Hand-over note: visit to a rental firm that hires out crane trucks for roadside tree clearance

They need a hydraulic grapple saw: a grab that hangs from a loader crane, holds a trunk, and cuts it with a swing-out chain saw, so that nobody stands under the tree. Their hirers change weekly. Tools get knocked against trunks, greased late and coupled in a hurry.

**Work**
- Rated load 3,500 kg.
- At least 1,350 mm between open tips, and a firm grip on logs down to 150 mm.
- At least 14 kN of tip force as the tips meet. Closing from fully open takes 2.5 s at most.
- Logs of 450 mm cut in one stroke.
- 400 cuts on one filling of chain oil.
- If the operator lets go or pressure fails, the saw goes home by itself.
- A broken chain must be contained; they want the ISO 11837 test.

**What it fits**
- Rotator with six M16 on a 173 mm circle.
- Jaw circuit: 50 l/min at 25 MPa. Saw circuit: 65 l/min at up to 25 MPa. There are return and leak lines, but no electricity at the crane's tip. The crane has hold-to-run controls.
- They stock 0.404 inch harvester chain.

**Limits**
- 700 kg at most.
- 800 mm at most, measured along the held log, to pass between the truck's stakes.
- Outdoors all year, -20 to +40 °C, with rain, bark and grit.
- A wrecked saw must be exchangeable at the depot without cutting or welding.

**Business**
- 150 a year, at a works cost of 12,000 euros or less.
- We have the usual attachment maker's shop: assembly, paint, machining, presses, sheet and plate work, welding. Suppliers offer mouldings, forgings, extrusions, sand and investment castings, gears, hardening, plating and hydraulics.

---

**Holding a log, large or small**

The rated load is 34.3 kN, or 17.2 kN per jaw. The jaws will load themselves harder than the log does, because their cylinders work on short levers.

Jaws that stop tip to tip would leave a 150 mm log loose in the bow. So they pass each other: a fork of two tines, and a narrow box jaw between them. The box jaw's wear bars run 14 mm clear of each tine plate. Fully open, the tips stand 1,520 mm apart; shut, the jaws still grip 125 mm.

Two pivots side by side would need a second pin and a second line of bores. I put both jaws on one pin. The box hub is 216 mm long, with a fork hub and a frame cheek outside each end.

One cylinder across the head would be cheaper, but it would lie where trunks strike. I give each jaw its own, inside the jaw behind its web. A flow divider keeps them in step, and a load-holding valve on each barrel keeps the grip if a hose bursts.

Tip force and closing time settle the bore. With the tips meeting, the lever is 143 mm and the tips are 875 mm out.
- 60 mm bore: 71 kN × 143 / 875 = 11.6 kN, too weak.
- 80 mm bore: 218 mm of stroke at 25 l/min takes 2.6 s, too slow.
- 70 mm bore: 96 kN, 15.7 kN at the tips, 2.0 s.

The 40 mm rod is safe in buckling. Even as a bare rod over the full 767 mm between pins, its Euler load is about 440 kN.

Along the tool, each jaw puts up to 96 + 17 = 113 kN on the main pin; sideways, the two jaws push against each other. Bending is 113 kN × 40 mm + 56.5 kN × 50 mm = 7.3 kN m, which gives about 350 MPa in a 60 mm section. S355 would have nothing left, so the pin is 42CrMo4, induction hardened and ground. With the grip's sideways push, each 60 × 40 mm bush sees up to about 30 MPa. It has a lip seal and grease pockets, because greasing will be late.

A pin loose in its ears wears them oval. Slit taper sleeves, driven by screws, lock all five pins. Their washers are wider than the bores.

The jaws are 20 mm S355 plate. If one tine carries its jaw's whole share at the tip, and the 15.7 kN squeeze across it, the 65 mm wide end sees at most 23.3 kN × 152 mm = 3.5 kN m, or 250 MPa. Cast jaws would need large patterns for 150 sets a year. The cost aim decides for laser-cut, rolled and bent plate, welded. Only the two tine tips, which taper in every direction, are investment cast. Ribs, wear bars and the box jaw's tips are 450 HB wear steel, welded warm.

The frame is two 20 mm cheeks, two 20 mm lugs for the cylinder pins, two bent 12 mm shoulders and a 25 mm top plate. Load and tool together put about 40 kN on the rotator's six M16, 6.7 kN each.

**A saw whose hoses stand still**

The bar runs outside the fork, its middle 20 mm above the upper tine's rib. Its axis is 60 mm behind the main pin and 530 mm beside it. The closing jaws push a 450 mm log out until its middle is about 495 mm from the main pin. On the centre line, its far side is then about 992 mm from the saw's axis. The bar's nose reaches 1,016 mm, or 1,001 mm with the bar drawn fully in.

A motor riding on the bar would bend two 3/4 inch hoses at every cut. Mine stands still on a bracket, and the bar swings round it on a hollow hub in a crossed roller bearing. The hub's 90 mm bore clears the motor's 80 mm nose. This also saves length along the log: the tool measures 718 mm from the lower rib to the lid's screws. A hub in line with the nose would add up to its own 102 mm and could break the 800 mm limit.

The 10 cm³ motor turns at 6,500 rpm on 65 l/min. Thirteen sprocket teeth make that 29 m/s of chain. Torque at 25 MPa is about 35 N m.

To swing the bar, a cylinder on a crank with 132 mm of stroke would have a 93 mm arm in the middle but only 66 mm at the ends. A rack on a 42-tooth gear of module 4 keeps 84 mm throughout. Oil at 6.5 MPa on a 60/20 mm piston gives 16.3 kN. Less air and friction, 9.6 to 11.4 kN remains, so 800 to 960 N m, or at least 1.6 kN at 500 mm along the bar. Hub and rack are quenched and tempered 42CrMo4: 11.4 kN on 34 mm of tooth is about 210 MPa.

With no electricity, air must bring the bar home. A tank in line with the feed cylinder holds 1.2 MPa, which gives 3.4 kN. After 1.5 kN of friction, 160 N m is left at the parked end, against about 25 N m from the 5 kg of bar and chain, and less from the arm that carries them. At -20 °C, air charged at +20 °C gives only 2.9 kN, which leaves about 115 N m.

Tension oil and chain oil pass through a swivel in the hub. An 18 mm piston at 3 MPa tensions the chain with 760 N. A cam under the carrier works a 20 mm plunger through 19 mm, 6 ml a cut. The oil tank holds 3.2 litres, of which 2.7 lie above the outlet when the tool hangs: about 445 cuts.

A guard plate swings with the bar, across the line on which the cutting run of a broken chain would leave. A 110 mm disc beside the sprocket stops it sideways.

**Making it and mending it**

Pin seats are bored after welding, from each side. Hubs, glands, pistons and the motor bracket are turned; stand, carrier and holder are milled. Motor, bar, chain, bearing, valves, bushes and seals are bought. The PTFE guide rings get 0.2 mm of play for heat and cold.

Welding, boring and paint come first, then bushes and cylinders. Each cylinder is pinned into its jaw, the jaws are shimmed onto the main pin, and the frame-end pins go in through access holes. The saw is built up separately. It stands on a bracket held by six M16, and comes off with twelve M12, two more at the stay, and its hoses. Two M16 free the lid.

Six supply hoses are clamped at the head and leave as one wrapped bundle. Inside the tool, only the cylinders' hoses bend at work.

With like ends, the two jaw hoses could be swapped in a hurry. That would reverse open and shut and drop a trunk, so one hose ends in a coupler's plug half and the other in a socket half. The opposite halves go on the crane's lines, the same way round on every truck, and the jaws are tried empty once they are fitted.

**The hand-over note, line by line**

- Rated load: pin and tines sized as above; lugs, frame and welds still to be worked out, with shock and fatigue; proof load to be tested.
- Opening: met, 1,520 mm. Smallest log: met, 125 mm.
- Tip force as the tips meet: 15.7 kN before friction, so 14 isn't shown until the loss in seals and pins is worked out. It falls to 11.9 kN fully shut, where the lever is 108 mm.
- Closing: met, 2.0 s at full flow.
- 450 mm log: not shown. With the bar drawn in, only 9 mm of reach is left, and a log off the centre line may take it. The jaws' worst offset must be worked out, and a longer bar fitted if this one falls short; feed with a dull chain to be tested.
- Chain oil: met, about 445 cuts.
- Self-parking, chain containment to ISO 11837, and running at -20 to +40 °C in rain, bark and grit: to be tested.
- Rotator, supply and chain: met, with six M16 on 173 mm, 50 and 65 l/min at 25 MPa, and 0.404 inch.
- Length along the log: met, 718 mm.
- Mass: I specify 605 kg, from a tally of the pieces. That is under 700; to be weighed.
- Saw exchange: met, all screws.
- Cost: not costed; prices and shop hours must be summed against 12,000 euros. Welded plate, one common pivot and bought saw parts serve it.

Some weak spots stay open. The barrel wall bears 102 MPa, but roughly three times that at a port's edge, so it needs a fatigue sum, a thicker wall if that fails, and a fatigue test. The jaw cylinders have no end cushions and stop on steel noses; unless a sum shows the blow to be harmless, they need cushions. The parked bar covers the upper main-pin screw, so take the bar off, or swing it aside with the oil shut off and the air let out, before checking that screw.

One more I can't accept. Nothing tells the operator that the bar is home, so that need is missed. If the air is lost it may stay out and cut whoever walks up to couple or grease the tool, so a bright pointer must turn with the swing arm; where it shows from the crane's controls has to be worked out.

I haven't put the pointer into the model that follows, and no tool goes out on hire until it has one.

design.py (build123d, millimetres) builds the pieces and their assembly, and ends with product, the parts list, where each made piece names the folder of its shop programs. Its other words: bodies: what moves as one, the first standing still; joins: how the copies of a body hold; joints: a tree, each at 0 in the pose drawn; stops: copies that meet at the end of a range; loops: pins that close a linkage; couples: gears, screws, belts and cables; followers: pushed along until they touch; springs: their two ends; cables: drawn only; order: each copy with the way it comes from, and how far; show: about six seconds of the product at work; stands: false if it is held, hung or bolted down; mounted: what a wall, door or bench holds; part_of: the larger machine; carries: the load of its use; yearly: how many are made in a year; spec: the ratings, loads, sizes and flows of such a product; drives: what moves each axis; tools: tool points with their payload. Part 1 of 4:

FILE: design.py
"""Three-tine bypass grapple with a swing-out chain saw, lying on its side with its jaws open.

The origin lies on the main pin; x points out of the jaws' mouth, y along the parked saw bar.
Heights named _Z count from the jaws' middle plane. Outlines are corners (x, y, radius);
half sections of turned pieces are corners (diameter, z, chamfer).
"""

import math
from typing import NamedTuple

from build123d import *


UP, DOWN = (0, 0, 1), (0, 0, -1)
FRONT, BACK = (1, 0, 0), (-1, 0, 0)
FAR, NEAR = (0, 1, 0), (0, -1, 0)

# Threads: major diameter, pitch. Ports are pipe threads to ISO 228, and their fittings and plugs have soft seals.
# Every screw, stud and gland is set with medium-strength threadlocker.
M5, M6, M8, M10, M12, M16 = (5, 0.8), (6, 1), (8, 1.25), (10, 1.5), (12, 1.75), (16, 2)
M16_FINE, M24_FINE, M27_FINE, M33_FINE, M74_FINE, M120_FINE = (16, 1.5), (24, 1.5), (27, 2), (33, 2), (74, 1.5), (120, 2)
G18, G14, G38, G34 = (9.73, 0.907), (13.16, 1.337), (16.66, 1.337), (26.44, 1.814)
CLEARANCE = {M6: 6.6, M8: 9, M10: 11, M12: 13.5, M16: 17.5}
REAMING = 0.25  # what a reamer takes, on the diameter

# Main pivot
PLATE_T = 20
BOX_Z, TINE_Z, CHEEK_Z = 80, 122, 160  # inner faces of the three pairs of plates
STRIP_H = 73
MIDDLE = TINE_Z + PLATE_T + STRIP_H  # the lower tine's strip lies on the floor
HUB_D, WELD_PLAY = 95, 0.4
MAIN_PIN_D, MAIN_BUSH_D, MAIN_BUSH_L = 60, 65, 40
COLLAR_L, FORK_HUB_L, BOX_HUB_L, HUB_LAND_D = 50, 48, 216, 62
COLLAR_FOOT, COLLAR_RECESS = (110, 10), (72, 20)  # the flared foot on the cheek, and the room of the pin's washer: diameter, height
BOX_NIPPLE_TURN = -70  # the hubs are greased from the open mouth, behind the plates' edges
GREASE_HOLE = (4, 8)  # a bush's hole, and how far it lies from the sealed end
FORK_HUB_Z = 110
SHIM_T, SHIM_D = 1.5, 90
RUNNING, TIGHT, WEDGED = 0.05, 0.08, 0.04  # play of pins and plungers, taken off the shaft; interference of bushes in H7, and of spread sleeves

# Cylinder pins
JAW_PIN, FRAME_PIN = (143, 630), (-140, 95)
ACCESS_D = 56
PIN_D, EYE_BUSH_D, EYE_BUSH_L, EYE_LAND_D = 45, 50, 45, 47
LUG_Z, JAW_LUG_T = 55, 25
JAW_OPEN, JAW_SHUT = -20, 62  # 1,520 between the tips; a log of 125 is still gripped


class Expander(NamedTuple):
    """A pin that slit taper sleeves lock in its ears, between washers too wide to pass them; heights count from its middle."""
    d: float
    cone_z: float
    cone_d: float
    end_z: float
    end_d: float
    sleeve_z: float
    sleeve_l: float
    washer_d: float
    washer_t: float
    thread: tuple
    thread_l: float
    relief: float = 0  # the thread starts so deep, so that the screw has length to stretch


MAIN_EXPANDER = Expander(MAIN_PIN_D, 162, 56, 188, 48, 164, 28, 68, 8, M16, 32, relief=8)
EYE_EXPANDER = Expander(PIN_D, LUG_Z, 41, 74, 35, 56, 26, 52, 6, M12, 24)
SLIT_W = 2

# Frame
HEAD_X, TOP_T, TOP_W, TOP_H = -475, 25, 410, 380
SHOULDER_T, BRAKE_R = 12, 36
SHOULDER_FACE = [(-275, 273), (-385, 273, BRAKE_R), (HEAD_X + 8.5, 191.5)]
CHEEK_HALF = [(62, 185, 75), (-200, 273, 60), SHOULDER_FACE[1], (HEAD_X, 183)]
FRAME_LUG_HALF = [(-92, 143, 48), (-195, 143, 50), (-295, 273), SHOULDER_FACE[1], (HEAD_X, 183), (HEAD_X, 105), (-420, 105, 30)]
CHEEK_WINDOW, FRAME_LUG_WINDOW = (-300, 190, 190, 40), (-300, 130, 200, 40)  # hand holes: x, length, width, radius
JIG_HOLES, JIG_HOLE_D = [(-345, -190), (-345, 190)], 6.6  # they hold the lug in the welding jig
ROTATOR_PCD = 173  # rotator face: 6 x M16 on a circle of 173
HOSE_NOTCH = (90, 48, 15)  # the jaw hoses come in through a shoulder, clear of the rotator: width, depth, radius
DIVIDER_SIZE, DIVIDER_SCREW = (96, 110, 68), 38
BRACKET_SCREWS = [(-425, 55), (-425, 130), *[(x, y) for x in (-300, -225) for y in (-130, 130)]]

# Jaws
WEB_T, BACK_T = 10, 12
CROSS_AT, CROSS_D = (232, 560), 55
BACK_PATH = [(-82, 425), (-80, 548, BRAKE_R + BACK_T / 2), (95, 680)]
BACK_NOTCH = (60, 30, 15)  # the cylinder's elbow and its hose swing through it: width, depth, radius
WEAR_BAR_W, WEAR_BAR_T = 24, 8
LUG_FOOT = 70  # length along which a lug is welded to the back plate
LUG_RIM = [(165, 690, 45), (240, 592)], [(112, 570, 30)]
BOX_SIDE = [(65, -65, 64), (65, 290, 450), (290, 580, 340), (674, 555, 8), (674, 586, 20), (470, 735, 450), (92, 699, 30),
            (-98, 556, 45), (-118, 380, 120), (-58, 150, 200), (-65, -65, 60)]
BOX_WEB_START, BOX_WEB_BEND = 75, (88, 395, 330)  # it leaves the hub at this angle
BOX_OUTER_PATH = [(197, 690), (465, 718, 430), (630, 598)]
BOX_NOTCH = (70, 22)
BOX_TIP_WEB_END = (570, 624)
BOX_TIP, BOX_TIP_T = [(535, 565, 3), (672, 556, 5), (672, 568, 5), (615, 596, 20), (535, 602, 10)], 15
GRIP_L, GRIP_W, GRIP_T, GRIP_END = 125, 20, 25, 14
TIP_X = 540
TINE = [(62, 62, 60), (62, -330, 450), (340, -605, 450), (TIP_X, -615), (TIP_X, -680), (400, -726, 450), (97, -703, 30),
        (-98, -556, 45), (-152, -330, 200), (-140, -170, 100), (-48, 62, 45)]
FORK_WEB_START, FORK_WEB_BEND = (2, -100), (88, -365, 350)
STRIP_PATH = [(50, -345), (208, -572, 180), (462, -657, 180), (TIP_X, -657)]
STRIP_START_H, STRIP_END_H = 12, 52
TIP_ROWS = [(0, -680, -615, -657, 72), (38, -663, -611, -643, 64), (76, -639, -600, -622, 53),  # x, sides, crest, height
            (104, -614, -584, -600, 43), (121, -593, -569, -582, 35), (130, -577, -563, -570, 25)]

# Jaw cylinders, 70/40 x 219; heights count from the frame's pin
BORE, BARREL_D, ROD_D = 70, 90, 39.9  # the wall bears 102 MPa at 25 MPa, and about 300 at a port's edge
BARREL_Z, BARREL_L, BARREL_THREAD_L = 62, 372, 22
CAP_SPIGOT, ROOT_FACE, BEVEL_L = 16, 0.5, 5.5  # the cap's V is welded through, onto its spigot
EYE_D, EYE_L, EYE_SEAT, EYE_SEAT_D = 80, 108, 33, 40
ROD_L, ROD_STUD_L = 375, 32
NOSE_D, NOSE_L = 56, 18  # these noses end the stroke short of the ports; the end cushions are left out
PISTON_L, PISTON_GUIDES, PISTON_SEAL = 63, (22, 49), 37.5
GUIDE_W, GUIDE_T, SEAL_W, SEAL_T = 10, 2.5, 4.2, 5.5  # piston seals' grooves to ISO 7425-1
GUIDE_PLAY = 0.2  # PTFE tape grows more than the steel round it
GUIDE_DEPTH = GUIDE_T + GUIDE_PLAY / 2
GLAND_L, GLAND_SHOULDER, GLAND_RING, BACKUP_W = 88, 74, 38, 1.4
ROD_SEAL, WIPER, LIP = (50, 52, 6.3), (48, 79, 4), 0.8  # grooves to ISO 5597 and 6195: diameter, z, width; what a seal's lip is pressed back
GLAND_BORE, GLAND_MOUTH, ROD_GUIDE = 40.3, 45, (ROD_D + 2 * GUIDE_DEPTH, 22, GUIDE_W)
PORTS_Z = (88, 369)
BOSS_D, BOSS_L, BOSS_SEAT, PORT_D = 28, 22, 1.5, 8
RING_W, RING_DEPTH = {1.5: 2, 2: 2.65, 3: 4.15}, {1.5: 1.25, 2: 1.75, 3: 2.5}  # O-ring grooves by cord; they squeeze it by 12 to 17 %
VALVE_SIZE, HOSE_LAYERS = (40, 64, 100), (13, 37)  # each cylinder's hoses keep to their own side of the middle plane

# Saw bracket
BRACKET_Z = CHEEK_Z + PLATE_T
BRACKET_TOP = BRACKET_Z + PLATE_T
BRACKET_BASE = [(-460, -177, 10), (-190, -177, 30), (-190, 170, 40), (-130, 250, 30), (-45, 250, 20), (8, 195, 8), (8, 425, 40),
                (-260, 425, 20), (-260, 258, 12), (-379, 258, 20), (-460, 177, 10)]  # it keeps 15 from top plate and shoulders, clear of their welds
UPRIGHT_T, UPRIGHT_H, UPRIGHT_Y = 15, 95, (-60, 400)
GUSSET, GUSSETS_Y = [(0, 0), (-75, 0), (-75, 15), (-15, 85), (0, 85)], (10, 170)
SAW_SCREWS = [(-30 + 80 * k, z) for k in range(6) for z in (225, 272)]  # y, height
STAY = [(350, 0), (405, 0), (488, 78, 10), (488, 122, 10), (395, 122, 20), (350, 60)]  # it carries the saw's stand: y, height over the base
STAY_SCREWS = [(425, 105), (468, 105)]

# Guard
SAW_AT = (-60, 530)
GUARD_Z, GUARD_T, GUARD_R, GUARD_BACK, FLANGE_Z = 340, 8, 20, -360, 205
GUARD_TOP = GUARD_Z + GUARD_T
GUARD = [(GUARD_BACK, -250), (-330, -250), (-236, -360), (-224, -348), (66, -656, 52), (0, -210, 400), (8, 200), (8, 660, 40),
         (-25, 715, 30), (-165, 715, 40), (-330, 562), (GUARD_BACK, 562)]
GUARD_WINDOW = (-132, 38, 165, 135, 25)  # x, y, length, width, radius
NOSE_HOLES, NOSE_HOLE_D = [(-100, -419), (-17, -496), (4, -440)], 11
HOSE_HOLE, HOSE_HOLE_D = (-275, 410), 64
BACKING_T, BACKING_Y, BACKING_Z = 12, (-55, 395), (207, 300)
NOSE_WALL = [(-318, -250), (-236, -346)]

# Motor housing
LID_Z, LID_T, WALL_T, WALL_Z = 484, 6, 3, 320
WALL_PATH = [(22, 220), (14, 355, 5.5), (56, 510, 5.5), (60, 645, 5.5), (-18, 718, 5.5), (-160, 721)]
LID = [(26, 216, 6), (18, 355, 150), (60, 510, 200), (64, 647, 40), (-16, 722, 40), (-165, 725, 150), (-380, 525, 40), (-330, 201, 8)]
WALL_HOLES, WALL_HOLE_D = [(92, 45), (92, 125)], 22  # along the third facet, up from the lower edge
TREAD, TREAD_R, TREAD_PITCH, TREADS_END = (17, 3.5, 1.5), 1.5, 22, 68
POSTS, POST_D = [(-162, 255), (-12, 425)], 32
POST_RELIEF = 11  # the thread starts so deep, so that the lid's screw has length to stretch

# Chain oil tank, 3.2 litres
TANK_SIZE, TANK_WALL, TANK_R, TANK_END_T = (120, 100, 300), 3, 6, 8
TANK_AT = (-276, -162, 285)  # the middle of the tube's near end
TANK_BOSS_D, TANK_BOSSES_Y, FILLER_Y, FILLER_Z = 25, (-140, -80), 90, 262  # the filler stands between the gussets, under the hoses
FILLER_D, FILLER_L, FILLER_HOLE = 40, 46, 46
TANK_OUTLET = (38, 30)
LOCK_WASHER = (16.6, 10.7, 2.5)  # a wedge-locking pair for M10, DIN 25201-4: outside, bore, thickness

# Swing drive; x and y count from the sprocket's axis
MODULE, TEETH, BACKLASH, SWING = 4, 42, 0.2, 90
PITCH_R, TOOTH_PITCH = MODULE * TEETH / 2, MODULE * math.pi
RACK_STROKE = PITCH_R * math.radians(SWING)
STAND_Z, RING_R, STAND_BOSS_D, STAND_BOSS_H = 280, 115, 180, 22
STAND_H = GUARD_Z - STAND_Z
RACK_BOX, STAND_FLAT = (-160, -48, -175, 182), (100, 25)  # x from, x to, y from, y to; x and height of the front flat
GEAR_ROOM_D, GEAR_ROOM_H, POCKET_R = 180, 40.3, 8.5
RACK_BACK, RACK_H, RACK_PLAY, RACK_GAPS, RACK_SLOT = -124, 40, 0.1, (-2, 13), (-78, -167, 174)
BEARING, BEARING_Z, BEARING_LIP_D, BEARING_SHOULDER_D = (120, 150, 16), 342, 142, 127  # crossed roller bearing RB 12016
SWIVEL_Z, SWIVEL_PLAY, SWIVEL_LAND, SWIVEL_GROOVE = 321.5, 0.1, 1.5, (2, 3)  # under it the hub turns in the lip: three O-rings, and between them two oil grooves (width, depth)
SWIVEL_PORTS = [(-30, 329), (0, 331.5)]  # y, height: tension oil, then chain oil
SWIVEL_WAY_D, SWIVEL_WALL = 8, 5  # each way runs on from its port, and stops short of the bore
SWIVEL_MOUTH = (25, 2.5, 6)  # a crescent opens it between its O-rings: diameter, width, depth
OILWAY_Y, OILWAY_D, OILWAY_RING = -61, 8, (8, 2)  # they lead both oils down the hub and into the carrier
HUB_Z, HUB_NECK_D, HUB_BORE, GEAR_Z, GEAR_W, HUB_TOP = 269, 150, 90, 283, 34, 371
COVER_T, COVER_BORE = 6, 151
NUT_D, NUT_H = 138, 13
STAND_SCREWS = [(x, side * y) for x, y in ((20, 100), (-62, 125), (-144, 120)) for side in (-1, 1)]
COVER_SCREWS = [(x, side * y) for x, y in ((88, 52), (0, 102), (-62, 125), (-144, 90)) for side in (-1, 1)]
MOTOR_BRACKET_H, MOTOR_PLATE_T, MOTOR_BRACKET_PCD, MOTOR_BRACKET_GAP = 24, 13, 165, 0.5
MOTOR_Z = GUARD_Z + STAND_BOSS_H + MOTOR_BRACKET_H

# Feed cylinder, 60/20 x 132, and air tank; heights count from the stand's end face
FEED_X, FEED_Z, FEED_BORE, FEED_D, FEED_ROD_D = -106, 298, 60, 70, 20
FEED_FLANGE, FEED_SCREWS = (106, 79, 20), [(x, y) for x in (-44, 44) for y in (-10, 10)]
FEED_PILOT, FEED_COLLAR_L, FEED_GLAND_L, FEED_RING, FEED_SEAL = (28, 5), 8, 53, 20, (25, 12, RING_W[3])
FEED_BARREL_L, FEED_PORT_Z, FEED_PORT_TURN, FEED_PISTON_L, FEED_ROD_L, FEED_STUD_L = 214, 45, 50, 35, 203, 20
FEED_GLAND_BORE, FEED_ELBOW_TURN = 20.2, -60
FEED_GUIDE, FEED_PISTON_SEAL, FEED_FLATS = 5, 22, (17, 3, 12)
AIR_D, AIR_WALL, AIR_L, AIR_NECK_L, AIR_CAP_L, AIR_SPIGOT = FEED_D, 3, 320, 18, 14, 5  # the tank lies 7 under the guard

# Carrier, tensioner and bar
BAR_Z, BAR_T = 235, 6
CARRIER_Z, CARRIER_H = 243, 29
CARRIER_ARM, CARRIER_END = (-48, 78), -260
SLOT_W, SLOT_END, RIB_W, RIB_H, SLIDE_PLAY = 40, -115, 12, 23, 0.05
CARRIER_BORE, CARRIER_PCD, CARRIER_SINK = 56, 120, (18, 11)
DOWEL_D, DOWEL_SLOT_L, DOWEL_SLOT_H = 10, 12, 12  # the hub's neck centres the carrier, and a dowel in a radial slot clocks it
HOLDER_Y, HOLDER_L, TENSION_RANGE = -245, 106, (-15, 15)  # it takes up 1.35 % of the chain's length
TENSION_X, TENSION_Z, TENSION_D, TENSION_L, TENSION_POCKET = 7.5, 256, 18, 70, (11, 60)
TENSION_SHANK_D, TENSION_WAY_D, TENSION_LAND, TENSION_NIPPLE = 16, 3, (50, 12), (10, 11)  # land: z, length; nipple: diameter, length
CLAMP_Y, CLAMP_D, CLAMP_L, CLAMP_NOSE = -170, 12, 30, (5, 12)
QUILL_X, QUILL_D, QUILL_WAY_D, QUILL_L, QUILL_SEAT, QUILL_BORE = -9.5, 8, 3, 56, (6, 16), 8.5  # chain oil crosses the slide in a tube
BAR_SLOT_W, BAR_KEY_H, BAR_KEY_GAP = 15, 5, (-226, -176)  # mount of a 0.404 inch harvester bar: a slot of 15
BAR_SCREWS_Y, BAR_CLAMP = (-187, -215), (66, 90, 8)
OIL_HOLE = (-12, -157)  # on the side where the chain runs out
END_PLATE_T, END_SCREWS_X = 10, (-35, 56)
END_LIP_W, END_LIP_H, END_LEAD = 6, 5, 0.5  # the end plate hooks over both arms of the carrier
PARK_Y, GREASE_Y, PARK_D = -140, -220, 6.6  # behind two plugs: a pin of 6 parks the holder for a chain change; the slide is greased
SPROCKET_R, SPROCKET_TEETH, NOSE_R, NOSE_Y, BELLY, BAR_TAIL = 40, 13, 38, -978, (58, -480, 4000), -62
CHAIN_H, CUTTERS = 8, 54  # 0.404 inch pitch, a cutter on every second link
SHOT_GUARD_ARC, SHOT_GUARD_SCREWS = (12, 80), [(94, 28), (94, 64)]  # angles; radius, angle
CATCHER_D, CATCHER_T = 110, 4

# Chain oil pump, 20 x 19 stroke, 6 ml a cut
CAM_LOW, CAM_LIFT, CAM_RISE, CAM_INNER_R, CAM_T, CAM_ARC = 94, 19, 60, 74, 15, (82, 188)
CAM_SCREWS = [(95, 98), (89, 140)]  # radius, angle
PUMP_X, PUMP_W, PUMP_Z, PUMP_AXIS_Z, PUMP_D, PUMP_NOSE_D, PUMP_WALL = (-210, -120), 70, 218, 234, 20, 12, 8
PUMP_SCREWS, PUMP_PORT_X, PUMP_PLUG_L, PUMP_ROOM_L = [(-143, -25), (-143, 25)], -186, 12, 30
PLUNGER_HEAD, PLUNGER_POCKET, PUMP_PLUG_H = 18, (17.5, 10), 8
PLUNGER_DOME_R, CAM_RELIEF = 20, 0.3  # the dome meets the rising flank beside its apex, so the flank lies that much lower

# Saw motor, 10 cm3, and its manifold; x and y turn with the motor, heights count from its flange
MOTOR_TURN, MOTOR_NOSE, MOTOR_FLANGE_T, SHAFT_D, SHAFT_COLLAR_D, KEY = -50, (80, 108), 13, 25, 32, (8, 7, 20)  # key: DIN 6885
MOTOR_SCREWS = [(x, y) for x in (-31, 31) for y in (-54, 54)]
MANIFOLD_SIZE, MANIFOLD_AT = (108, 60, 50), (-25, -42, 54)
MANIFOLD_PORTS, MANIFOLD_SCREWS = (-28, 28), [(x, y) for x in (-46, 46) for y in (-23, 23)]
PASSAGE_D, TAPPING_Z = 14, 14
TENSION_VALVE_AT, TENSION_VALVE_SIZE, TENSION_VALVE_SCREW = (-245, 575), (86, 60, 43), 23

# Hoses and what lies on them
SAW_HOSE, JAW_HOSE, CYLINDER_HOSE, TAP_HOSE, THIN_HOSE, OIL_HOSE, FERRULE_L = 28, 20, 16, 13, 10, 8, 45
FITTINGS = {G18: (8, 14, 7, 12, 22), G14: (10, 19, 8, 17, 26), G38: (11, 22, 9, 21, 30), G34: (16, 32, 14, 35, 44)}  # stud, hexagon, ferrule


class TwinClamp(NamedTuple):
    """A twin hose clamp to DIN 3015-3."""
    hose: float
    spacing: float
    length: float
    height: float
    thread: tuple


SAW_CLAMP, JAW_CLAMP, LINE_CLAMP = TwinClamp(SAW_HOSE, 45, 80, 40, M8), TwinClamp(JAW_HOSE, 36, 67, 37, M8), TwinClamp(THIN_HOSE, 20, 36, 27, M6)
HOSE_CLAMP_W, HOSE_CLAMP_COVER = 30, 4
FLANGE_CLAMPS_Y, SAW_CLAMP_Z, LINE_CLAMP_Z, JAW_CLAMP_Y = -230, 280, 221, -160  # on the guard's flange and the top plate
CYLINDER_LOOP = [(-339, -140), (-274, -145), (-219, -112), (-186, -38), (-213, 113)]  # the box cylinder's hoses bend at about 90 over its whole swing
WRAP_NEAR, WRAP_FAR, WRAP_BOW = (5, -821, 200), (-309, -559, 258), 22
WRAP_D, WRAP_T, WRAP_TURNS, WRAP_GAP, WRAP_START, WRAP_EYE = 84, 4, 7, 4, 150, (9, 35)  # it starts at this angle; its eye: diameter, angle before the end
TEE_AT, TEE_TURN, TEE_LEAN, TEE_ARMS, CAP_D = (31, -32, 368), 96, (13, -5), (125, 125), 66
ELBOW_AT, ELBOW_ARMS, ELBOW_TOWARD = (-345, 200, 461), (48, 130), (0.55, -0.7, -0.45)
COUPLERS_X, COUPLERS_Y, COUPLER_D, COUPLER_L = (-416, -448), -90, 30, 130  # the jaw hoses' ends lie on the bracket
LINE_ENDS, BRANCH_END = [((-10, -255), 155), ((-7, -152), 172)], ((-290, 135), 250)  # tip, and the angle at which the hose leaves it


# ---------------------------------------------------------------- sketches and holes

def flat(point):
    return Vector(point[0], point[1])


def rounding(before, corner, after):
    """The arc that rounds a corner: its start, middle and end, and how far it turns to the left."""
    at, radius = flat(corner), corner[2] if len(corner) > 2 else 0
    back, on = (flat(before) - at).normalized(), (flat(after) - at).normalized()
    turn = math.atan2(on.cross(back).Z, -back.dot(on))
    if not radius:
        return at, at, at, turn
    reach = radius * abs(math.tan(turn / 2))
    return at + back * reach, at + (back + on).normalized() * (radius / math.cos(turn / 2) - radius), at + on * reach, turn


def outline(corners):
    """A face inside corners (x, y) or (x, y, radius)."""
    arcs = [rounding(corners[k - 1], corner, corners[(k + 1) % len(corners)]) for k, corner in enumerate(corners)]
    with BuildSketch() as sketch:
        with BuildLine():
            for (_, _, last, _), (start, middle, end, _) in zip(arcs[-1:] + arcs, arcs):
                if (start - last).length > 1e-4:
                    Line(last, start)
                if (end - start).length > 1e-4:
                    ThreePointArc(start, middle, end)
        make_face()
    return sketch.sketch


def beside(path, distance, closed=False):
    """The corners of the path that runs at a distance to the left of another."""
    corners = []
    for k, corner in enumerate(path):
        before, after = path[k - 1] if k or closed else None, path[(k + 1) % len(path)] if k + 1 < len(path) or closed else None
        ways = [(flat(b) - flat(a)).normalized() for a, b in ((before, corner), (corner, after)) if a and b]
        left = Vector(-(ways[0] + ways[-1]).Y, (ways[0] + ways[-1]).X) / (1 + ways[0].dot(ways[-1]))
        at = flat(corner) + left * distance
        radius = corner[2] - math.copysign(1, ways[0].cross(ways[-1]).Z) * distance if len(corner) > 2 else 0
        corners.append((at.X, at.Y, radius) if radius else (at.X, at.Y))
    return corners


def band(path, thickness):
    """The section of a bent or rolled plate about its middle line."""
    return outline(beside(path, thickness / 2) + beside(path, -thickness / 2)[::-1])


def straights(path):
    """The flat stretches of a bent plate, each from its start to its end."""
    arcs = [rounding(*path[k - 1:k + 2]) for k in range(1, len(path) - 1)]
    return list(zip([flat(path[0])] + [arc[2] for arc in arcs], [arc[0] for arc in arcs] + [flat(path[-1])]))


def facet(path, number, thickness):
    """The right-hand face of a flat stretch: x along the path, y up, z out of the plate."""
    start, end = straights(beside(path, -thickness / 2))[number]
    return Plane(start, end - start, (end - start).cross(Vector(UP))), (end - start).length


def mirrored(corners):
    return [(x, -y, *rest) for x, y, *rest in corners]


def short_of(point, start, distance):
    """The point that lies a distance before another on the way from a start."""
    at = flat(point) - (flat(point) - flat(start)).normalized() * distance
    return at.X, at.Y


def polar(radius, angle):
    return radius * math.cos(math.radians(angle)), radius * math.sin(math.radians(angle))


def half_section(corners):
    """The half section of a turned piece, in the XZ plane."""
    plain, points = [Vector(d / 2, z) for d, z, *_ in corners], []
    for k, at in enumerate(plain):
        size = corners[k][2] if len(corners[k]) > 2 else 0
        ends = [at + (other - at).normalized() * size for other in (plain[k - 1], plain[(k + 1) % len(plain)])]
        points += ends if size else [at]
    return Plane.XZ * outline([(p.X, p.Y) for p in points])


def groove(land, root, z, width):
    return [(land, z), (root, z), (root, z + width), (land, z + width)]


def ring_groove(land, bore, cord, z, backup=0):
    """The groove of an O-ring that seals against a bore."""
    return groove(land, bore - 2 * RING_DEPTH[cord], z, RING_W[cord] + backup)


class Bore(NamedTuple):
    """A hole from a point on a face. Its kind: blind, through, flat (a flat floor), reamed, sunk (countersunk) or lead (a lead-in of 30 degrees)."""
    at: tuple
    along: tuple
    d: float
    depth: float
    kind: str = "blind"
    pitch: float = 0


def tapped(at, along, thread, depth, kind="blind"):
    return Bore(at, along, thread[0], depth, kind, thread[1])


def relieved(hole, depth):
    """The counterbore that takes a tapped hole's first turns away."""
    return Bore(hole.at, hole.along, CLEARANCE[hole.d, hole.pitch], depth, "flat")


def tap_drill(d, pitch):
    step = 0.05 if d - pitch <= 13 else 0.25
    return round(round((d - pitch) / step) * step, 2)


def bores(holes):
    """What a list of holes takes out of a piece; a blind hole ends in the drill's point, and the drill goes on past a tap or reamer."""
    solids = []
    for hole in holes:
        mouth = Plane(hole.at, z_dir=hole.along)
        if hole.kind == "lead":
            solids.append(Solid.make_cone(hole.d / 2 + hole.depth * math.tan(math.radians(30)), 0, hole.depth + hole.d / 2 / math.tan(math.radians(30)), mouth))
            continue
        solids.append(Solid.make_cylinder(hole.d / 2, hole.depth - 0.5 * (hole.kind == "reamed"), mouth))
        if hole.kind == "reamed":
            solids.append(Solid.make_cylinder((hole.d - REAMING) / 2, hole.depth, mouth))
        elif hole.pitch and hole.kind == "blind":
            solids.append(Solid.make_cylinder(tap_drill(hole.d, hole.pitch) / 2, hole.depth + 3 * hole.pitch, mouth))
        elif hole.kind == "blind":
            solids.append(Solid.make_cone(hole.d / 2, 0, 0.3 * hole.d, mouth.offset(hole.depth)))
        if hole.kind == "sunk":
            solids.append(Solid.make_cone(hole.d * 1.03, 0, hole.d * 1.03, mouth))
    return solids


def through(points, thickness, thread=None, d=0):
    """Holes down through a flat piece, tapped or plain."""
    return [Bore((x, y, thickness), DOWN, thread[0] if thread else d, thickness, "through", thread[1] if thread else 0) for x, y in points]


# ---------------------------------------------------------------- frame

CHEEK_HOLES = through(BRACKET_SCREWS, PLATE_T, M16)
FRAME_LUG_HOLES = through(JIG_HOLES, PLATE_T, d=JIG_HOLE_D)
FRAME_PINS = [FRAME_PIN, *mirrored([FRAME_PIN])]
TOP_HOLES = [*through([polar(ROTATOR_PCD / 2, 30 + 60 * k) for k in range(6)], TOP_T, M16),
             *[tapped((0, side * DIVIDER_SCREW, TOP_T), DOWN, M8, 16) for side in (-1, 1)], tapped((JAW_CLAMP_Y, 0, TOP_T), DOWN, JAW_CLAMP.thread, 17)]
SHOULDER_PATH = beside(SHOULDER_FACE, -SHOULDER_T / 2)


def make_frame_cheek():
    window_x, *window = CHEEK_WINDOW
    with BuildPart() as cheek:
        with BuildSketch():
            add(outline(CHEEK_HALF + mirrored(CHEEK_HALF)[::-1]))
            with Locations((window_x, 0)):
                RectangleRounded(*window, mode=Mode.SUBTRACT)
            Circle((HUB_D + WELD_PLAY) / 2, mode=Mode.SUBTRACT)
            with Locations(*FRAME_PINS):
                Circle(ACCESS_D / 2, mode=Mode.SUBTRACT)
        extrude(amount=PLATE_T)
        add(bores(CHEEK_HOLES), mode=Mode.SUBTRACT)
    return cheek.part


def make_frame_lug():
    """A bulkhead that carries both cylinders' pins."""
    window_x, *window = FRAME_LUG_WINDOW
    with BuildPart() as lug:
        with BuildSketch():
            add(outline(FRAME_LUG_HALF + mirrored(FRAME_LUG_HALF)[::-1]))
            with Locations((window_x, 0)):
                RectangleRounded(*window, mode=Mode.SUBTRACT)
            with Locations(*FRAME_PINS):
                Circle(PIN_D / 2, mode=Mode.SUBTRACT)
        extrude(amount=PLATE_T)
        add(bores(FRAME_LUG_HOLES), mode=Mode.SUBTRACT)
    return lug.part


def make_frame_shoulder():
    face, length = facet(SHOULDER_PATH, 1, SHOULDER_T)
    width, depth, radius = HOSE_NOTCH
    with BuildPart() as shoulder:
        extrude(band(SHOULDER_PATH, SHOULDER_T), amount=TOP_H / 2, both=True)
        with BuildSketch(face):
            with Locations((length, 0)):
                RectangleRounded(2 * depth, width, radius)
        extrude(amount=-SHOULDER_T, mode=Mode.SUBTRACT)
    return shoulder.part


def make_top_plate():
    with BuildPart() as plate:
        with BuildSketch():
            RectangleRounded(TOP_W, TOP_H, 15)
        extrude(amount=TOP_T)
        add(bores(TOP_HOLES), mode=Mode.SUBTRACT)
    return plate.part


def make_pivot_collar():
    (foot_d, foot_h), (recess_d, recess_l) = COLLAR_FOOT, COLLAR_RECESS
    with BuildPart() as collar:
        revolve(half_section([(MAIN_PIN_D, 0, 1), (HUB_D, 0, 1), (HUB_D, PLATE_T), (foot_d, PLATE_T), (foot_d, PLATE_T + 2), (HUB_D, PLATE_T + foot_h), (HUB_D, COLLAR_L, 3),
                              (recess_d, COLLAR_L, 1), (recess_d, COLLAR_L - recess_l), (MAIN_PIN_D, COLLAR_L - recess_l, 1)]), Axis.Z)
    return collar.part


# ---------------------------------------------------------------- jaws

FORK_CROSS_AT, FORK_PIN = mirrored([CROSS_AT, JAW_PIN])
FORK_WEB_PATH = [FORK_WEB_START, FORK_WEB_BEND, short_of(FORK_CROSS_AT, FORK_WEB_BEND, CROSS_D / 2)]
BOX_WEB_PATH = [short_of(polar(HUB_D / 2 + 0.1, BOX_WEB_START), BOX_WEB_BEND, 0), BOX_WEB_BEND, short_of(CROSS_AT, BOX_WEB_BEND, CROSS_D / 2)]
BOX_TIP_WEB_PATH = [short_of(CROSS_AT, BOX_TIP_WEB_END, CROSS_D / 2), BOX_TIP_WEB_END]
FORK_HUB_NIPPLE, BOX_HUB_NIPPLE = (HUB_D / 2, 0, FORK_HUB_L - GREASE_HOLE[1]), (HUB_D / 2, 0, BOX_HUB_L / 2)
FORK_HUB_HOLES, BOX_HUB_HOLES = ([tapped(at, BACK, M6, (HUB_D - HUB_LAND_D) / 2 + 0.5, "through")] for at in (FORK_HUB_NIPPLE, BOX_HUB_NIPPLE))


def jaw_plate(corners, pin):
    """A jaw's side plate, with the hub's seat and the hole through which its cylinder is pinned."""
    with BuildPart() as plate:
        with BuildSketch():
            add(outline(corners))
            Circle((HUB_D + WELD_PLAY) / 2, mode=Mode.SUBTRACT)
            with Locations(pin):
                Circle(ACCESS_D / 2, mode=Mode.SUBTRACT)
        extrude(amount=PLATE_T)
    return plate.part


def make_tine_plate():
    return jaw_plate(TINE, FORK_PIN)


def make_box_side():
    return jaw_plate(BOX_SIDE, JAW_PIN)


def make_fork_hub():
    """Its bush stops on a shoulder, with the grease hole under the nipple."""
    seat = FORK_HUB_L - MAIN_BUSH_L
    with BuildPart() as hub:
        revolve(half_section([(HUB_LAND_D, 0, 0.5), (HUB_D, 0, 1), (HUB_D, FORK_HUB_L, 1), (MAIN_BUSH_D, FORK_HUB_L, 1), (MAIN_BUSH_D, seat), (HUB_LAND_D, seat)]), Axis.Z)
        add(bores(FORK_HUB_HOLES), mode=Mode.SUBTRACT)
    return hub.part


def make_box_hub():
    """Each bush stops on a shoulder; the room between them holds the grease."""
    end = [(HUB_LAND_D, MAIN_BUSH_L), (MAIN_BUSH_D, MAIN_BUSH_L), (MAIN_BUSH_D, 0, 1), (HUB_D, 0, 1)]
    with BuildPart() as hub:
        revolve(half_section(end + [(d, BOX_HUB_L - z, *edge) for d, z, *edge in end[::-1]]), Axis.Z)
        add(bores(BOX_HUB_HOLES), mode=Mode.SUBTRACT)
    return hub.part


def jaw_web(path, thickness, half_width):
    with BuildPart() as web:
        extrude(band(path, thickness), amount=half_width, both=True)
    return web.part


def jaw_back(path, half_width):
    width, depth, radius = BACK_NOTCH
    with BuildPart() as back:
        add(jaw_web(path, BACK_T, half_width))
        with BuildSketch(facet(path, 0, BACK_T)[0]):
            RectangleRounded(2 * depth, width, radius)
        extrude(amount=-BACK_T, mode=Mode.SUBTRACT)
    return back.part


def make_fork_web():
    return jaw_web(FORK_WEB_PATH, WEB_T, TINE_Z)


def make_fork_back():
    return jaw_back(mirrored(BACK_PATH), TINE_Z)


def make_box_web():
    return jaw_web(BOX_WEB_PATH, WEB_T, BOX_Z)


def make_box_back():
    return jaw_back(BACK_PATH, BOX_Z)


def make_box_outer_web():
    """It closes the back of the jaw's tip; its notch leaves two corners standing."""
    face, length = facet(BOX_OUTER_PATH, 1, WEB_T)
    width, depth = BOX_NOTCH
    with BuildPart() as web:
        extrude(band(BOX_OUTER_PATH, WEB_T), amount=BOX_Z, both=True)
        with BuildSketch(face):
            with Locations((length, 0)):
                RectangleRounded(2 * depth, width, 15)
        extrude(amount=-WEB_T, mode=Mode.SUBTRACT)
    return web.part


def make_box_tip_web():
    """It closes the jaw's inner side from the cross bar to the tip."""
    with BuildPart() as web:
        with BuildSketch():
            Rectangle(int(math.dist(*BOX_TIP_WEB_PATH)), 2 * BOX_Z, align=(Align.MIN, Align.CENTER))
        extrude(amount=WEB_T)
    return web.part


def cross_bar(half_length):
    with BuildPart() as bar:
        Cylinder(CROSS_D / 2, 2 * half_length)
    return bar.part


def make_fork_cross_bar():
    return cross_bar(TINE_Z)


def make_box_cross_bar():
    return cross_bar(BOX_Z)


def make_jaw_lug():
    """It carries a cylinder's pin between the back plate and the cross bar."""
    _, bend, end = beside(BACK_PATH, -BACK_T / 2)
    outer, inner = LUG_RIM
    with BuildPart() as lug:
        with BuildSketch():
            add(outline([short_of(end, bend, LUG_FOOT), end, *outer, CROSS_AT, *inner]))
            with Locations(CROSS_AT):
                Circle((CROSS_D + WELD_PLAY) / 2, mode=Mode.SUBTRACT)
            with Locations(JAW_PIN):
                Circle(PIN_D / 2, mode=Mode.SUBTRACT)
        extrude(amount=JAW_LUG_T)
    return lug.part


def make_wear_bar():
    with BuildPart() as bar:
        extrude(band(BACK_PATH, WEAR_BAR_W), amount=WEAR_BAR_T, dir=UP)
    return bar.part


def make_box_tip():
    with BuildPart() as tip:
        extrude(outline(BOX_TIP), amount=BOX_TIP_T, dir=UP)
    return tip.part


def make_grip_block():
    """It follows the web's curve, in the corner between web and side."""
    face, length = facet(BOX_WEB_PATH, 1, WEB_T)
    with BuildPart() as block:
        extrude(band(beside(BOX_WEB_PATH, -(WEB_T + GRIP_W + WELD_PLAY) / 2), GRIP_W), amount=GRIP_T, dir=UP)
        with BuildSketch(face):
            with Locations((length - GRIP_END, 0)):
                Rectangle(GRIP_L, GRIP_T, align=(Align.MAX, Align.MIN))
        extrude(amount=2 * GRIP_W, mode=Mode.INTERSECT)
    return block.part


def make_upper_strip():
    """The rib on a tine's outer face: it rises to the elbow and falls toward the tip."""
    (rise, rise_l), (fall, fall_l), (run, run_l) = (facet(STRIP_PATH, k, PLATE_T) for k in range(3))
    with BuildPart() as strip:
        extrude(band(STRIP_PATH, PLATE_T), amount=STRIP_H, dir=UP)
        with BuildSketch(rise):
            add(outline([(0, STRIP_START_H), (rise_l, STRIP_H), (0, STRIP_H)]))
        extrude(amount=-PLATE_T, mode=Mode.SUBTRACT)
        with BuildSketch(fall):
            add(outline([(0, STRIP_H), (fall_l, STRIP_END_H), (2 * fall_l, STRIP_END_H), (2 * fall_l, STRIP_H)]))
        extrude(amount=3 * STRIP_H, both=True, mode=Mode.SUBTRACT)
    return strip.part


def make_lower_strip():
    with BuildPart() as strip:
        add(make_upper_strip())
        mirror(about=Plane.XY, mode=Mode.REPLACE)
    return strip.part


def make_upper_tine_tip():
    """A cast point, flat toward the box jaw, whose crest carries the strip on."""
    sections = []
    for x, outer, inner, crest, height in TIP_ROWS:
        width = inner - outer
        corners = [(outer, 0), (inner, 0), (inner - width / 25, height * 0.45, width / 5), (crest + width / 6, height, width / 8),
                   (crest - width / 6, height, width / 8), (outer + width / 25, height * 0.6, width / 5)]
        sections.append(Plane.YZ.offset(x) * outline(corners).face())
    with BuildPart() as tip:
        loft(sections)
    return tip.part


def make_lower_tine_tip():
    with BuildPart() as tip:
        add(make_upper_tine_tip())
        mirror(about=Plane.XY, mode=Mode.REPLACE)
    return tip.part


# ---------------------------------------------------------------- pins

def pin_holes(pin):
    return [tapped((0, 0, side * pin.end_z), (0, 0, -side), pin.thread, pin.thread_l) for side in (1, -1)]


def expander_pin(pin):
    end = [(pin.d - RUNNING, pin.cone_z, 0.6), (pin.cone_d, pin.cone_z), (pin.end_d, pin.end_z), (0, pin.end_z)]
    with BuildPart() as body:
        revolve(half_section([(d, -z, *edge) for d, z, *edge in end[::-1]] + end), Axis.Z)
        add(bores(pin_holes(pin) + [relieved(hole, pin.relief) for hole in pin_holes(pin) if pin.relief]), mode=Mode.SUBTRACT)
    return body.part


def taper_sleeve(pin):
    slope = (pin.end_d - pin.cone_d) / (pin.end_z - pin.cone_z)
    wide = pin.cone_d + slope * (pin.sleeve_z - pin.cone_z)
    with BuildPart() as body:
        revolve(half_section([(wide, 0), (pin.d + WEDGED, 0, 0.6), (pin.d + WEDGED, pin.sleeve_l, 0.6), (wide + slope * pin.sleeve_l, pin.sleeve_l)]), Axis.Z)
        Box(pin.d, SLIT_W, pin.sleeve_l, align=(Align.MIN, Align.CENTER, Align.MIN), mode=Mode.SUBTRACT)
    return body.part


def ring(outer, inner, thickness):
    with BuildPart() as body:
        with BuildSketch():
            Circle(outer / 2)
            Circle(inner / 2, mode=Mode.SUBTRACT)
        extrude(amount=thickness)
    return body.part


def make_main_pin():
    return expander_pin(MAIN_EXPANDER)


def make_cylinder_pin():
    return expander_pin(EYE_EXPANDER)


def make_main_sleeve():
    return taper_sleeve(MAIN_EXPANDER)


def make_pin_sleeve():
    return taper_sleeve(EYE_EXPANDER)


def make_main_washer():
    return ring(MAIN_EXPANDER.washer_d, CLEARANCE[M16], MAIN_EXPANDER.washer_t)


def make_pin_washer():
    return ring(EYE_EXPANDER.washer_d, CLEARANCE[M12], EYE_EXPANDER.washer_t)


def make_thrust_shim():
    return ring(SHIM_D, MAIN_PIN_D + 0.5, SHIM_T)


# ---------------------------------------------------------------- jaw cylinders

def port(outer, bore, z):
    """A boss's seat on a barrel, and the hole under it."""
    return [Bore((outer / 2, 0, z), BACK, BOSS_D + 0.25, BOSS_SEAT, "flat"), Bore((outer / 2, 0, z), BACK, PORT_D, (outer - bore) / 2 + 1, "through")]


def set_screw_hole(radius, locked, z, thread):
    """It runs from a face at a radius in to the thread that it locks."""
    return [tapped((0, radius, z), NEAR, thread, radius - locked[0] / 2 + 1, "through")]


EYE_HOLES = [Bore((EYE_D / 2, 0, 0), BACK, EYE_SEAT_D, EYE_D / 2 - EYE_SEAT, "flat"),
             tapped((-EYE_D / 2, 0, 0), FRONT, M6, (EYE_D - EYE_LAND_D) / 2 + 1, "through")]
BARREL_HOLES = [hole for z in PORTS_Z for hole in port(BARREL_D, BORE, z - BARREL_Z)]
BOSS_HOLES = [tapped((0, 0, BOSS_L), DOWN, G38, 13), Bore((0, 0, BOSS_L), DOWN, PORT_D, BOSS_L, "through")]
PISTON_HOLES = [tapped((0, 0, PISTON_L), DOWN, M27_FINE, ROD_STUD_L + 3)]
PISTON_KEYS = [Bore((side * 20, 0, 0), UP, 6, 8) for side in (-1, 1)]  # for a pin spanner
PISTON_LOCK = set_screw_hole(BORE / 2 - GUIDE_DEPTH, M27_FINE, PISTON_GUIDES[1] + GUIDE_W / 2, M6)  # under a guide ring
GLAND_KEYS = [Bore((side * 32, 0, GLAND_L), DOWN, 6, 8) for side in (-1, 1)]
GLAND_THREAD = (GLAND_SHOULDER - BARREL_THREAD_L + 1, GLAND_SHOULDER - 4)


def make_cylinder_eye():
    """Each bush stops on the land in the middle, where the grease comes in."""
    end = [(EYE_D, EYE_L / 2, 2), (EYE_BUSH_D, EYE_L / 2, 1), (EYE_BUSH_D, EYE_L / 2 - EYE_BUSH_L), (EYE_LAND_D, EYE_L / 2 - EYE_BUSH_L)]
    with BuildPart() as eye:
        revolve(half_section(end + [(d, -z, *edge) for d, z, *edge in end[::-1]]), Axis.Z)
        add(bores(EYE_HOLES), mode=Mode.SUBTRACT)
    return eye.part


def make_cylinder_cap():
    joint = BARREL_Z - EYE_SEAT
    with BuildPart() as cap:
        revolve(half_section([(0, 0), (ROD_D, 0, 0.5), (ROD_D, 11), (BARREL_D, joint - BEVEL_L - 3), (BARREL_D, joint - BEVEL_L), (BORE + 2 * ROOT_FACE, joint), (BORE - 0.1, joint),
                              (BORE - 0.1, joint + CAP_SPIGOT, 0.5), (0, joint + CAP_SPIGOT)]), Axis.Z)
    return cap.part


def make_cylinder_barrel():
    thread_d, thread_z = M74_FINE[0], BARREL_L - BARREL_THREAD_L
    with BuildPart() as barrel:
        revolve(half_section([(BORE, 0), (BORE + 2 * ROOT_FACE, 0), (BARREL_D, BEVEL_L), (BARREL_D, BARREL_L, 0.5), (thread_d, BARREL_L), (thread_d, thread_z),
                              (thread_d + 0.4, thread_z), (thread_d + 0.4, thread_z - 4), (BORE + 2, thread_z - 4), (BORE, thread_z - 8)]), Axis.Z)
        add(bores(BARREL_HOLES), mode=Mode.SUBTRACT)
    return barrel.part


def make_port_boss():
    with BuildPart() as boss:
        revolve(half_section([(0, 0), (BOSS_D, 0, 0.5), (BOSS_D, BOSS_L, 1), (0, BOSS_L)]), Axis.Z)
        add(bores(BOSS_HOLES), mode=Mode.SUBTRACT)
    return boss.part


def stud(thread, length, relief):
    """A threaded end below a shoulder at z = 0, with its relief."""
    d, root = thread[0], thread[0] - 1.5 * thread[1]
    return [(0, -length), (d, -length, thread[1] * 0.75), (d, -relief), (root, -relief), (root, 0)]


def make_cylinder_rod():
    with BuildPart() as rod:
        revolve(half_section([*stud(M27_FINE, ROD_STUD_L, 4), (ROD_D - 3, 0), (ROD_D, 4), (ROD_D, ROD_L, 0.5), (0, ROD_L)]), Axis.Z)
    return rod.part


def make_cylinder_piston():
    land = BORE - 0.5
    guides = [groove(land, BORE - 2 * GUIDE_DEPTH, z, GUIDE_W) for z in PISTON_GUIDES]
    with BuildPart() as piston:
        revolve(half_section([(0, 0), (NOSE_D, 0, 1), (NOSE_D, NOSE_L), (land, NOSE_L, 1), *guides[0], *groove(land, BORE - 2 * SEAL_T, PISTON_SEAL, SEAL_W),
                              *guides[1], (land, PISTON_L, 1), (0, PISTON_L)]), Axis.Z)
        add(bores(PISTON_HOLES + PISTON_KEYS + PISTON_LOCK), mode=Mode.SUBTRACT)
    return piston.part


def make_cylinder_gland():
    """The wiper goes in through its wide mouth, and springs out behind the rim."""
    land, bore, (start, end) = BORE - 0.1, GLAND_BORE, GLAND_THREAD
    inside = [(bore, 0, 1), *groove(bore, *ROD_GUIDE), *groove(bore, *ROD_SEAL), *groove(bore, *WIPER)[:3], (GLAND_MOUTH, WIPER[1] + WIPER[2]), (GLAND_MOUTH, GLAND_L, 0.5)]
    with BuildPart() as gland:
        revolve(half_section([(NOSE_D, 0, 1), (NOSE_D, NOSE_L), (land, NOSE_L, 1), *ring_groove(land, BORE, 3, GLAND_RING, BACKUP_W), (land, start), (M74_FINE[0], start, 1),
                              (M74_FINE[0], end), (BORE + 1, end), (BORE + 1, GLAND_SHOULDER), (BARREL_D, GLAND_SHOULDER), (BARREL_D, GLAND_L, 1), *inside[::-1]]), Axis.Z)
        add(bores(GLAND_KEYS), mode=Mode.SUBTRACT)
    return gland.part


# ---------------------------------------------------------------- bracket, guard, housing and oil tank

def on_saw(points):
    return [(SAW_AT[0] + x, SAW_AT[1] + y) for x, y in points]


def pierced(corners, thickness, points=(), d=0):
    """A flat piece with round holes of one size."""
    with BuildPart() as plate:
        extrude(outline(corners), amount=thickness, dir=UP)
        if points:
            add(bores(through(points, thickness, d=d)), mode=Mode.SUBTRACT)
    return plate.part


def oblong(x0, x1, y0, y1, lower=0, upper=0):
    return [(x0, y0, lower), (x1, y0, lower), (x1, y1, upper), (x0, y1, upper)]


VALVE_SCREWS = [(TENSION_VALVE_AT[0], TENSION_VALVE_AT[1] + side * TENSION_VALVE_SCREW) for side in (-1, 1)]
GUARD_HOLES = [*through(VALVE_SCREWS, GUARD_T, M6),
               *[tapped((GUARD_BACK, FLANGE_CLAMPS_Y, z - GUARD_Z), FRONT, clamp.thread, GUARD_T, "through") for clamp, z in ((SAW_CLAMP, SAW_CLAMP_Z), (LINE_CLAMP, LINE_CLAMP_Z))]]
GUARD_PATH = [(max(x for x, *_ in GUARD), GUARD_T / 2), (GUARD_BACK + GUARD_T / 2, GUARD_T / 2, GUARD_R + GUARD_T / 2), (GUARD_BACK + GUARD_T / 2, FLANGE_Z - GUARD_Z)]
FLANGE_HOLES = [*[(y, z, CLEARANCE[M12]) for y, z in SAW_SCREWS], *[(y, FILLER_Z, CLEARANCE[M10]) for y in TANK_BOSSES_Y], (FILLER_Y, FILLER_Z, FILLER_HOLE)]
BACKING_HOLES = through([(y, z - BACKING_Z[0]) for y, z in SAW_SCREWS], BACKING_T, M12)
UPRIGHT_SCREWS = [(y, z - BRACKET_TOP) for y, z in SAW_SCREWS]
UPRIGHT_HOLES = through(UPRIGHT_SCREWS, UPRIGHT_T, d=CLEARANCE[M12])
STAY_HOLES = through(STAY_SCREWS, UPRIGHT_T, d=CLEARANCE[M12])
POST_L = LID_Z - GUARD_TOP
POST_THREAD = tapped((0, 0, POST_L), DOWN, M16, 36)
TANK_X = TANK_AT[0] - TANK_SIZE[0] / 2
TANK_BOSS_L = TANK_X - GUARD_BACK - GUARD_T
TANK_HOLES = [Bore((-TANK_SIZE[0] / 2, TANK_AT[2] - FILLER_Z, FILLER_Y - TANK_AT[1]), FRONT, 25, TANK_WALL, "through")]
TANK_END_HOLES = through([TANK_OUTLET], TANK_END_T, G18)
TANK_BOSS_HOLES = through([(0, 0)], TANK_BOSS_L, M10)
FILLER_THREAD_L = 16


def make_bracket_base():
    return pierced(BRACKET_BASE, PLATE_T, BRACKET_SCREWS, CLEARANCE[M16])


def make_bracket_upright():
    """The filler's neck drops into its notch."""
    radius = FILLER_HOLE / 2
    notch = oblong(FILLER_Y - radius, FILLER_Y + radius, FILLER_Z - BRACKET_TOP - radius, UPRIGHT_H, lower=radius, upper=5)
    corners = oblong(*UPRIGHT_Y, 0, UPRIGHT_H, upper=10)
    return pierced([*corners[:3], notch[2], notch[1], notch[0], notch[3], corners[3]], UPRIGHT_T, UPRIGHT_SCREWS, CLEARANCE[M12])


def make_bracket_gusset():
    return pierced(GUSSET, UPRIGHT_T)


def make_bracket_stay():
    """It is screwed to the stand's back, so that the saw drive doesn't hang on the guard's sheet alone."""
    return pierced(STAY, UPRIGHT_T, STAY_SCREWS, CLEARANCE[M12])

def guard_face():
    """The guard seen from its outer side."""
    x, y, *window = GUARD_WINDOW
    with BuildSketch() as face:
        add(outline(GUARD))
        with Locations((x, y)):
            RectangleRounded(*window, mode=Mode.SUBTRACT)
        for points, d in (([SAW_AT], STAND_BOSS_D + 1), ([HOSE_HOLE], HOSE_HOLE_D), (NOSE_HOLES, NOSE_HOLE_D), (on_saw(STAND_SCREWS), CLEARANCE[M10])):
            with Locations(*points):
                Circle(d / 2, mode=Mode.SUBTRACT)
    return face.sketch


def make_guard():
    with BuildPart() as guard:
        extrude(Plane.XZ * band(GUARD_PATH, GUARD_T), amount=max(y for _, y, *_ in GUARD), both=True)
        extrude(guard_face(), amount=GUARD_Z - FLANGE_Z, both=True, mode=Mode.INTERSECT)
        add(bores([Bore((GUARD_BACK, y, z - GUARD_Z), FRONT, d, GUARD_T) for y, z, d in FLANGE_HOLES] + GUARD_HOLES), mode=Mode.SUBTRACT)
    return guard.part


def make_backing_plate():
    with BuildPart() as plate:
        extrude(outline(oblong(*BACKING_Y, 0, BACKING_Z[1] - BACKING_Z[0], 6, 6)), amount=BACKING_T, dir=UP)
        add(bores(BACKING_HOLES + through([(FILLER_Y, FILLER_Z - BACKING_Z[0])], BACKING_T, d=FILLER_HOLE)), mode=Mode.SUBTRACT)
    return plate.part


def make_nose_wall():
    return pierced(oblong(0, round(math.dist(*NOSE_WALL)), FLANGE_Z - GUARD_Z, 0, lower=20), GUARD_T)


def make_housing_post():
    with BuildPart() as post:
        revolve(half_section([(0, 0), (POST_D, 0, 1), (POST_D, POST_L, 1), (0, POST_L)]), Axis.Z)
        add(bores([POST_THREAD, relieved(POST_THREAD, POST_RELIEF)]), mode=Mode.SUBTRACT)
    return post.part


def make_housing_lid():
    return pierced(LID, LID_T, POSTS, CLEARANCE[M16])


def treads(number):
    """The treads on a facet of the wall: along it, up from its lower edge, and their angle. On the third they stop short of its holes and its lower edge."""
    length, height = facet(WALL_PATH, number, WALL_T)[1] if number < 2 else TREADS_END, LID_Z - WALL_Z
    columns, rows = int((length - 16) / TREAD_PITCH), int((height - 8) / TREAD_PITCH)
    return [(length / 2 + (i - (columns - 1) / 2) * TREAD_PITCH, height / 2 + (j - (rows - 1) / 2) * TREAD_PITCH, 45 if (i + j + min(number, 1)) % 2 else -45)
            for i in range(columns) for j in range(1 if number == 2 else 0, rows)]


def make_housing_wall():
    long, wide, high = TREAD
    with BuildPart() as tread:
        with BuildSketch():
            RectangleRounded(long + 2 * high, wide + 2 * high, TREAD_R + high)
        with BuildSketch(Plane.XY.offset(high)):
            RectangleRounded(long, wide, TREAD_R)
        loft()
    with BuildPart() as wall:
        extrude(band(WALL_PATH, WALL_T), amount=LID_Z - WALL_Z, dir=UP)
        places = [facet(WALL_PATH, number, WALL_T)[0].location * Location((x, y), angle) for number in range(3) for x, y, angle in treads(number)]
        add([place * tread.part for place in places])
        add([place * Pos(0, 0, -WALL_T) * tread.part for place in places], mode=Mode.SUBTRACT)
        with BuildSketch(facet(WALL_PATH, 2, WALL_T)[0]):
            with Locations(*WALL_HOLES):
                Circle(WALL_HOLE_D / 2)
        extrude(amount=-WALL_T, mode=Mode.SUBTRACT)
    return wall.part


def make_tank_tube():
    width, height, length = TANK_SIZE
    with BuildPart() as tube:
        with BuildSketch():
            RectangleRounded(width, height, TANK_R)
            RectangleRounded(width - 2 * TANK_WALL, height - 2 * TANK_WALL, TANK_R - TANK_WALL, mode=Mode.SUBTRACT)
        extrude(amount=length)
        add(bores(TANK_HOLES), mode=Mode.SUBTRACT)
    return tube.part


def make_tank_end():
    with BuildPart() as end:
        with BuildSketch():
            RectangleRounded(*TANK_SIZE[:2], TANK_R)
        extrude(amount=TANK_END_T)
        add(bores(TANK_END_HOLES), mode=Mode.SUBTRACT)
    return end.part


def make_tank_boss():
    with BuildPart() as boss:
        revolve(half_section([(0, 0), (TANK_BOSS_D, 0, 0.5), (TANK_BOSS_D, TANK_BOSS_L, 0.5), (0, TANK_BOSS_L)]), Axis.Z)
        add(bores(TANK_BOSS_HOLES), mode=Mode.SUBTRACT)
    return boss.part


def make_filler_neck():
    d, start = M33_FINE[0], FILLER_L - FILLER_THREAD_L
    with BuildPart() as neck:
        revolve(half_section([(28, 0), (FILLER_D, 0, 0.5), (FILLER_D, FILLER_L, 0.5), (d, FILLER_L), (d, start), (d + 0.4, start), (d + 0.4, start - 4), (28, start - 4)]), Axis.Z)
    return neck.part


# ---------------------------------------------------------------- swing drive

STAND_TOP = STAND_H + STAND_BOSS_H
BRACKET_BOLTS = [polar(MOTOR_BRACKET_PCD / 2, 60 * k) for k in range(6)]
CARRIER_BOLTS, CARRIER_DOWEL = [polar(CARRIER_PCD / 2, 60 * k) for k in range(6)], polar(CARRIER_PCD / 2, 90)
STAND_HOLES = [*[tapped((x, y, STAND_H), DOWN, M10, 20) for x, y in STAND_SCREWS], *[tapped((x, y, STAND_TOP), DOWN, M6, 14) for x, y in BRACKET_BOLTS],
               *[tapped((x, y, 0), UP, M6, 13) for x, y in COVER_SCREWS], *[tapped((x, y, 0), UP, M8, 21) for x, y in PUMP_SCREWS],
               *[tapped((FEED_X + x, RACK_BOX[2], FEED_Z - STAND_Z + y), FAR, M8, 18) for x, y in FEED_SCREWS],
               Bore((FEED_X, RACK_BOX[2], FEED_Z - STAND_Z), FAR, FEED_PILOT[0], 2 * FEED_PILOT[1], "flat")]
STAND_NIPPLE = [tapped((FEED_X, RACK_BOX[3], FEED_Z - STAND_Z), NEAR, M6, RACK_BOX[3] - RACK_SLOT[2] + 0.5, "through")]  # grease for rack and gear
SWIVEL_PITCH = RING_W[2] + 2 * SWIVEL_LAND + SWIVEL_GROOVE[0]
SWIVEL_RINGS = [SWIVEL_Z + k * SWIVEL_PITCH for k in range(3)]
SWIVEL_GROOVES = [z + (RING_W[2] + SWIVEL_PITCH) / 2 for z in SWIVEL_RINGS[:2]]
STAND_PORTS = [tapped((RACK_BOX[0], y, z - STAND_Z), FRONT, G18, 10) for y, z in SWIVEL_PORTS]
SWIVEL_ENDS = [Vector(-math.sqrt((BEARING_LIP_D / 2 + SWIVEL_WALL) ** 2 - y ** 2), y) for y, _ in SWIVEL_PORTS]
STAND_WAYS = [Bore(port.at, FRONT, SWIVEL_WAY_D, round(end.X - RACK_BOX[0])) for port, end in zip(STAND_PORTS, SWIVEL_ENDS)]
SWIVEL_MOUTHS = [end.normalized() * ((BEARING_LIP_D - SWIVEL_MOUTH[0]) / 2 + SWIVEL_MOUTH[2]) + Vector(0, 0, z - STAND_Z) for end, z in zip(SWIVEL_ENDS, SWIVEL_GROOVES)]  # the crescents' centres
STAND_BACK_HOLES = [*STAND_PORTS, *[tapped((RACK_BOX[0], y - SAW_AT[1], BRACKET_TOP + z - STAND_Z), FRONT, M12, 23) for y, z in STAY_SCREWS]]
COVER_HOLES = [Bore((x, y, 0), UP, CLEARANCE[M6], COVER_T, "sunk") for x, y in COVER_SCREWS]
OILWAYS = [(x, OILWAY_Y) for x in (TENSION_X, QUILL_X)]
HUB_HOLES = [*[tapped((x, y, 0), UP, M10, 19) for x, y in CARRIER_BOLTS], Bore((*CARRIER_DOWEL, 0), UP, DOWEL_D, 14, "reamed"),
             *[Bore((x, y, 0), UP, OILWAY_RING[0] + 2 * OILWAY_RING[1], 1.5, "flat") for x, y in OILWAYS],
             *[Bore((x, y, 0), UP, OILWAY_D, round(z - HUB_Z) + 1) for (x, y), z in zip(OILWAYS, SWIVEL_GROOVES)]]
HUB_WAYS = [Bore((x, -BEARING_LIP_D / 2, z - HUB_Z), FAR, SWIVEL_GROOVE[0] + 0.5, BEARING_LIP_D / 2 + y, "through") for (x, y), z in zip(OILWAYS, SWIVEL_GROOVES)]
HUB_SEAT = (BEARING_Z - HUB_Z, BEARING_Z - HUB_Z + BEARING[2] - 2)
HUB_RING = 6
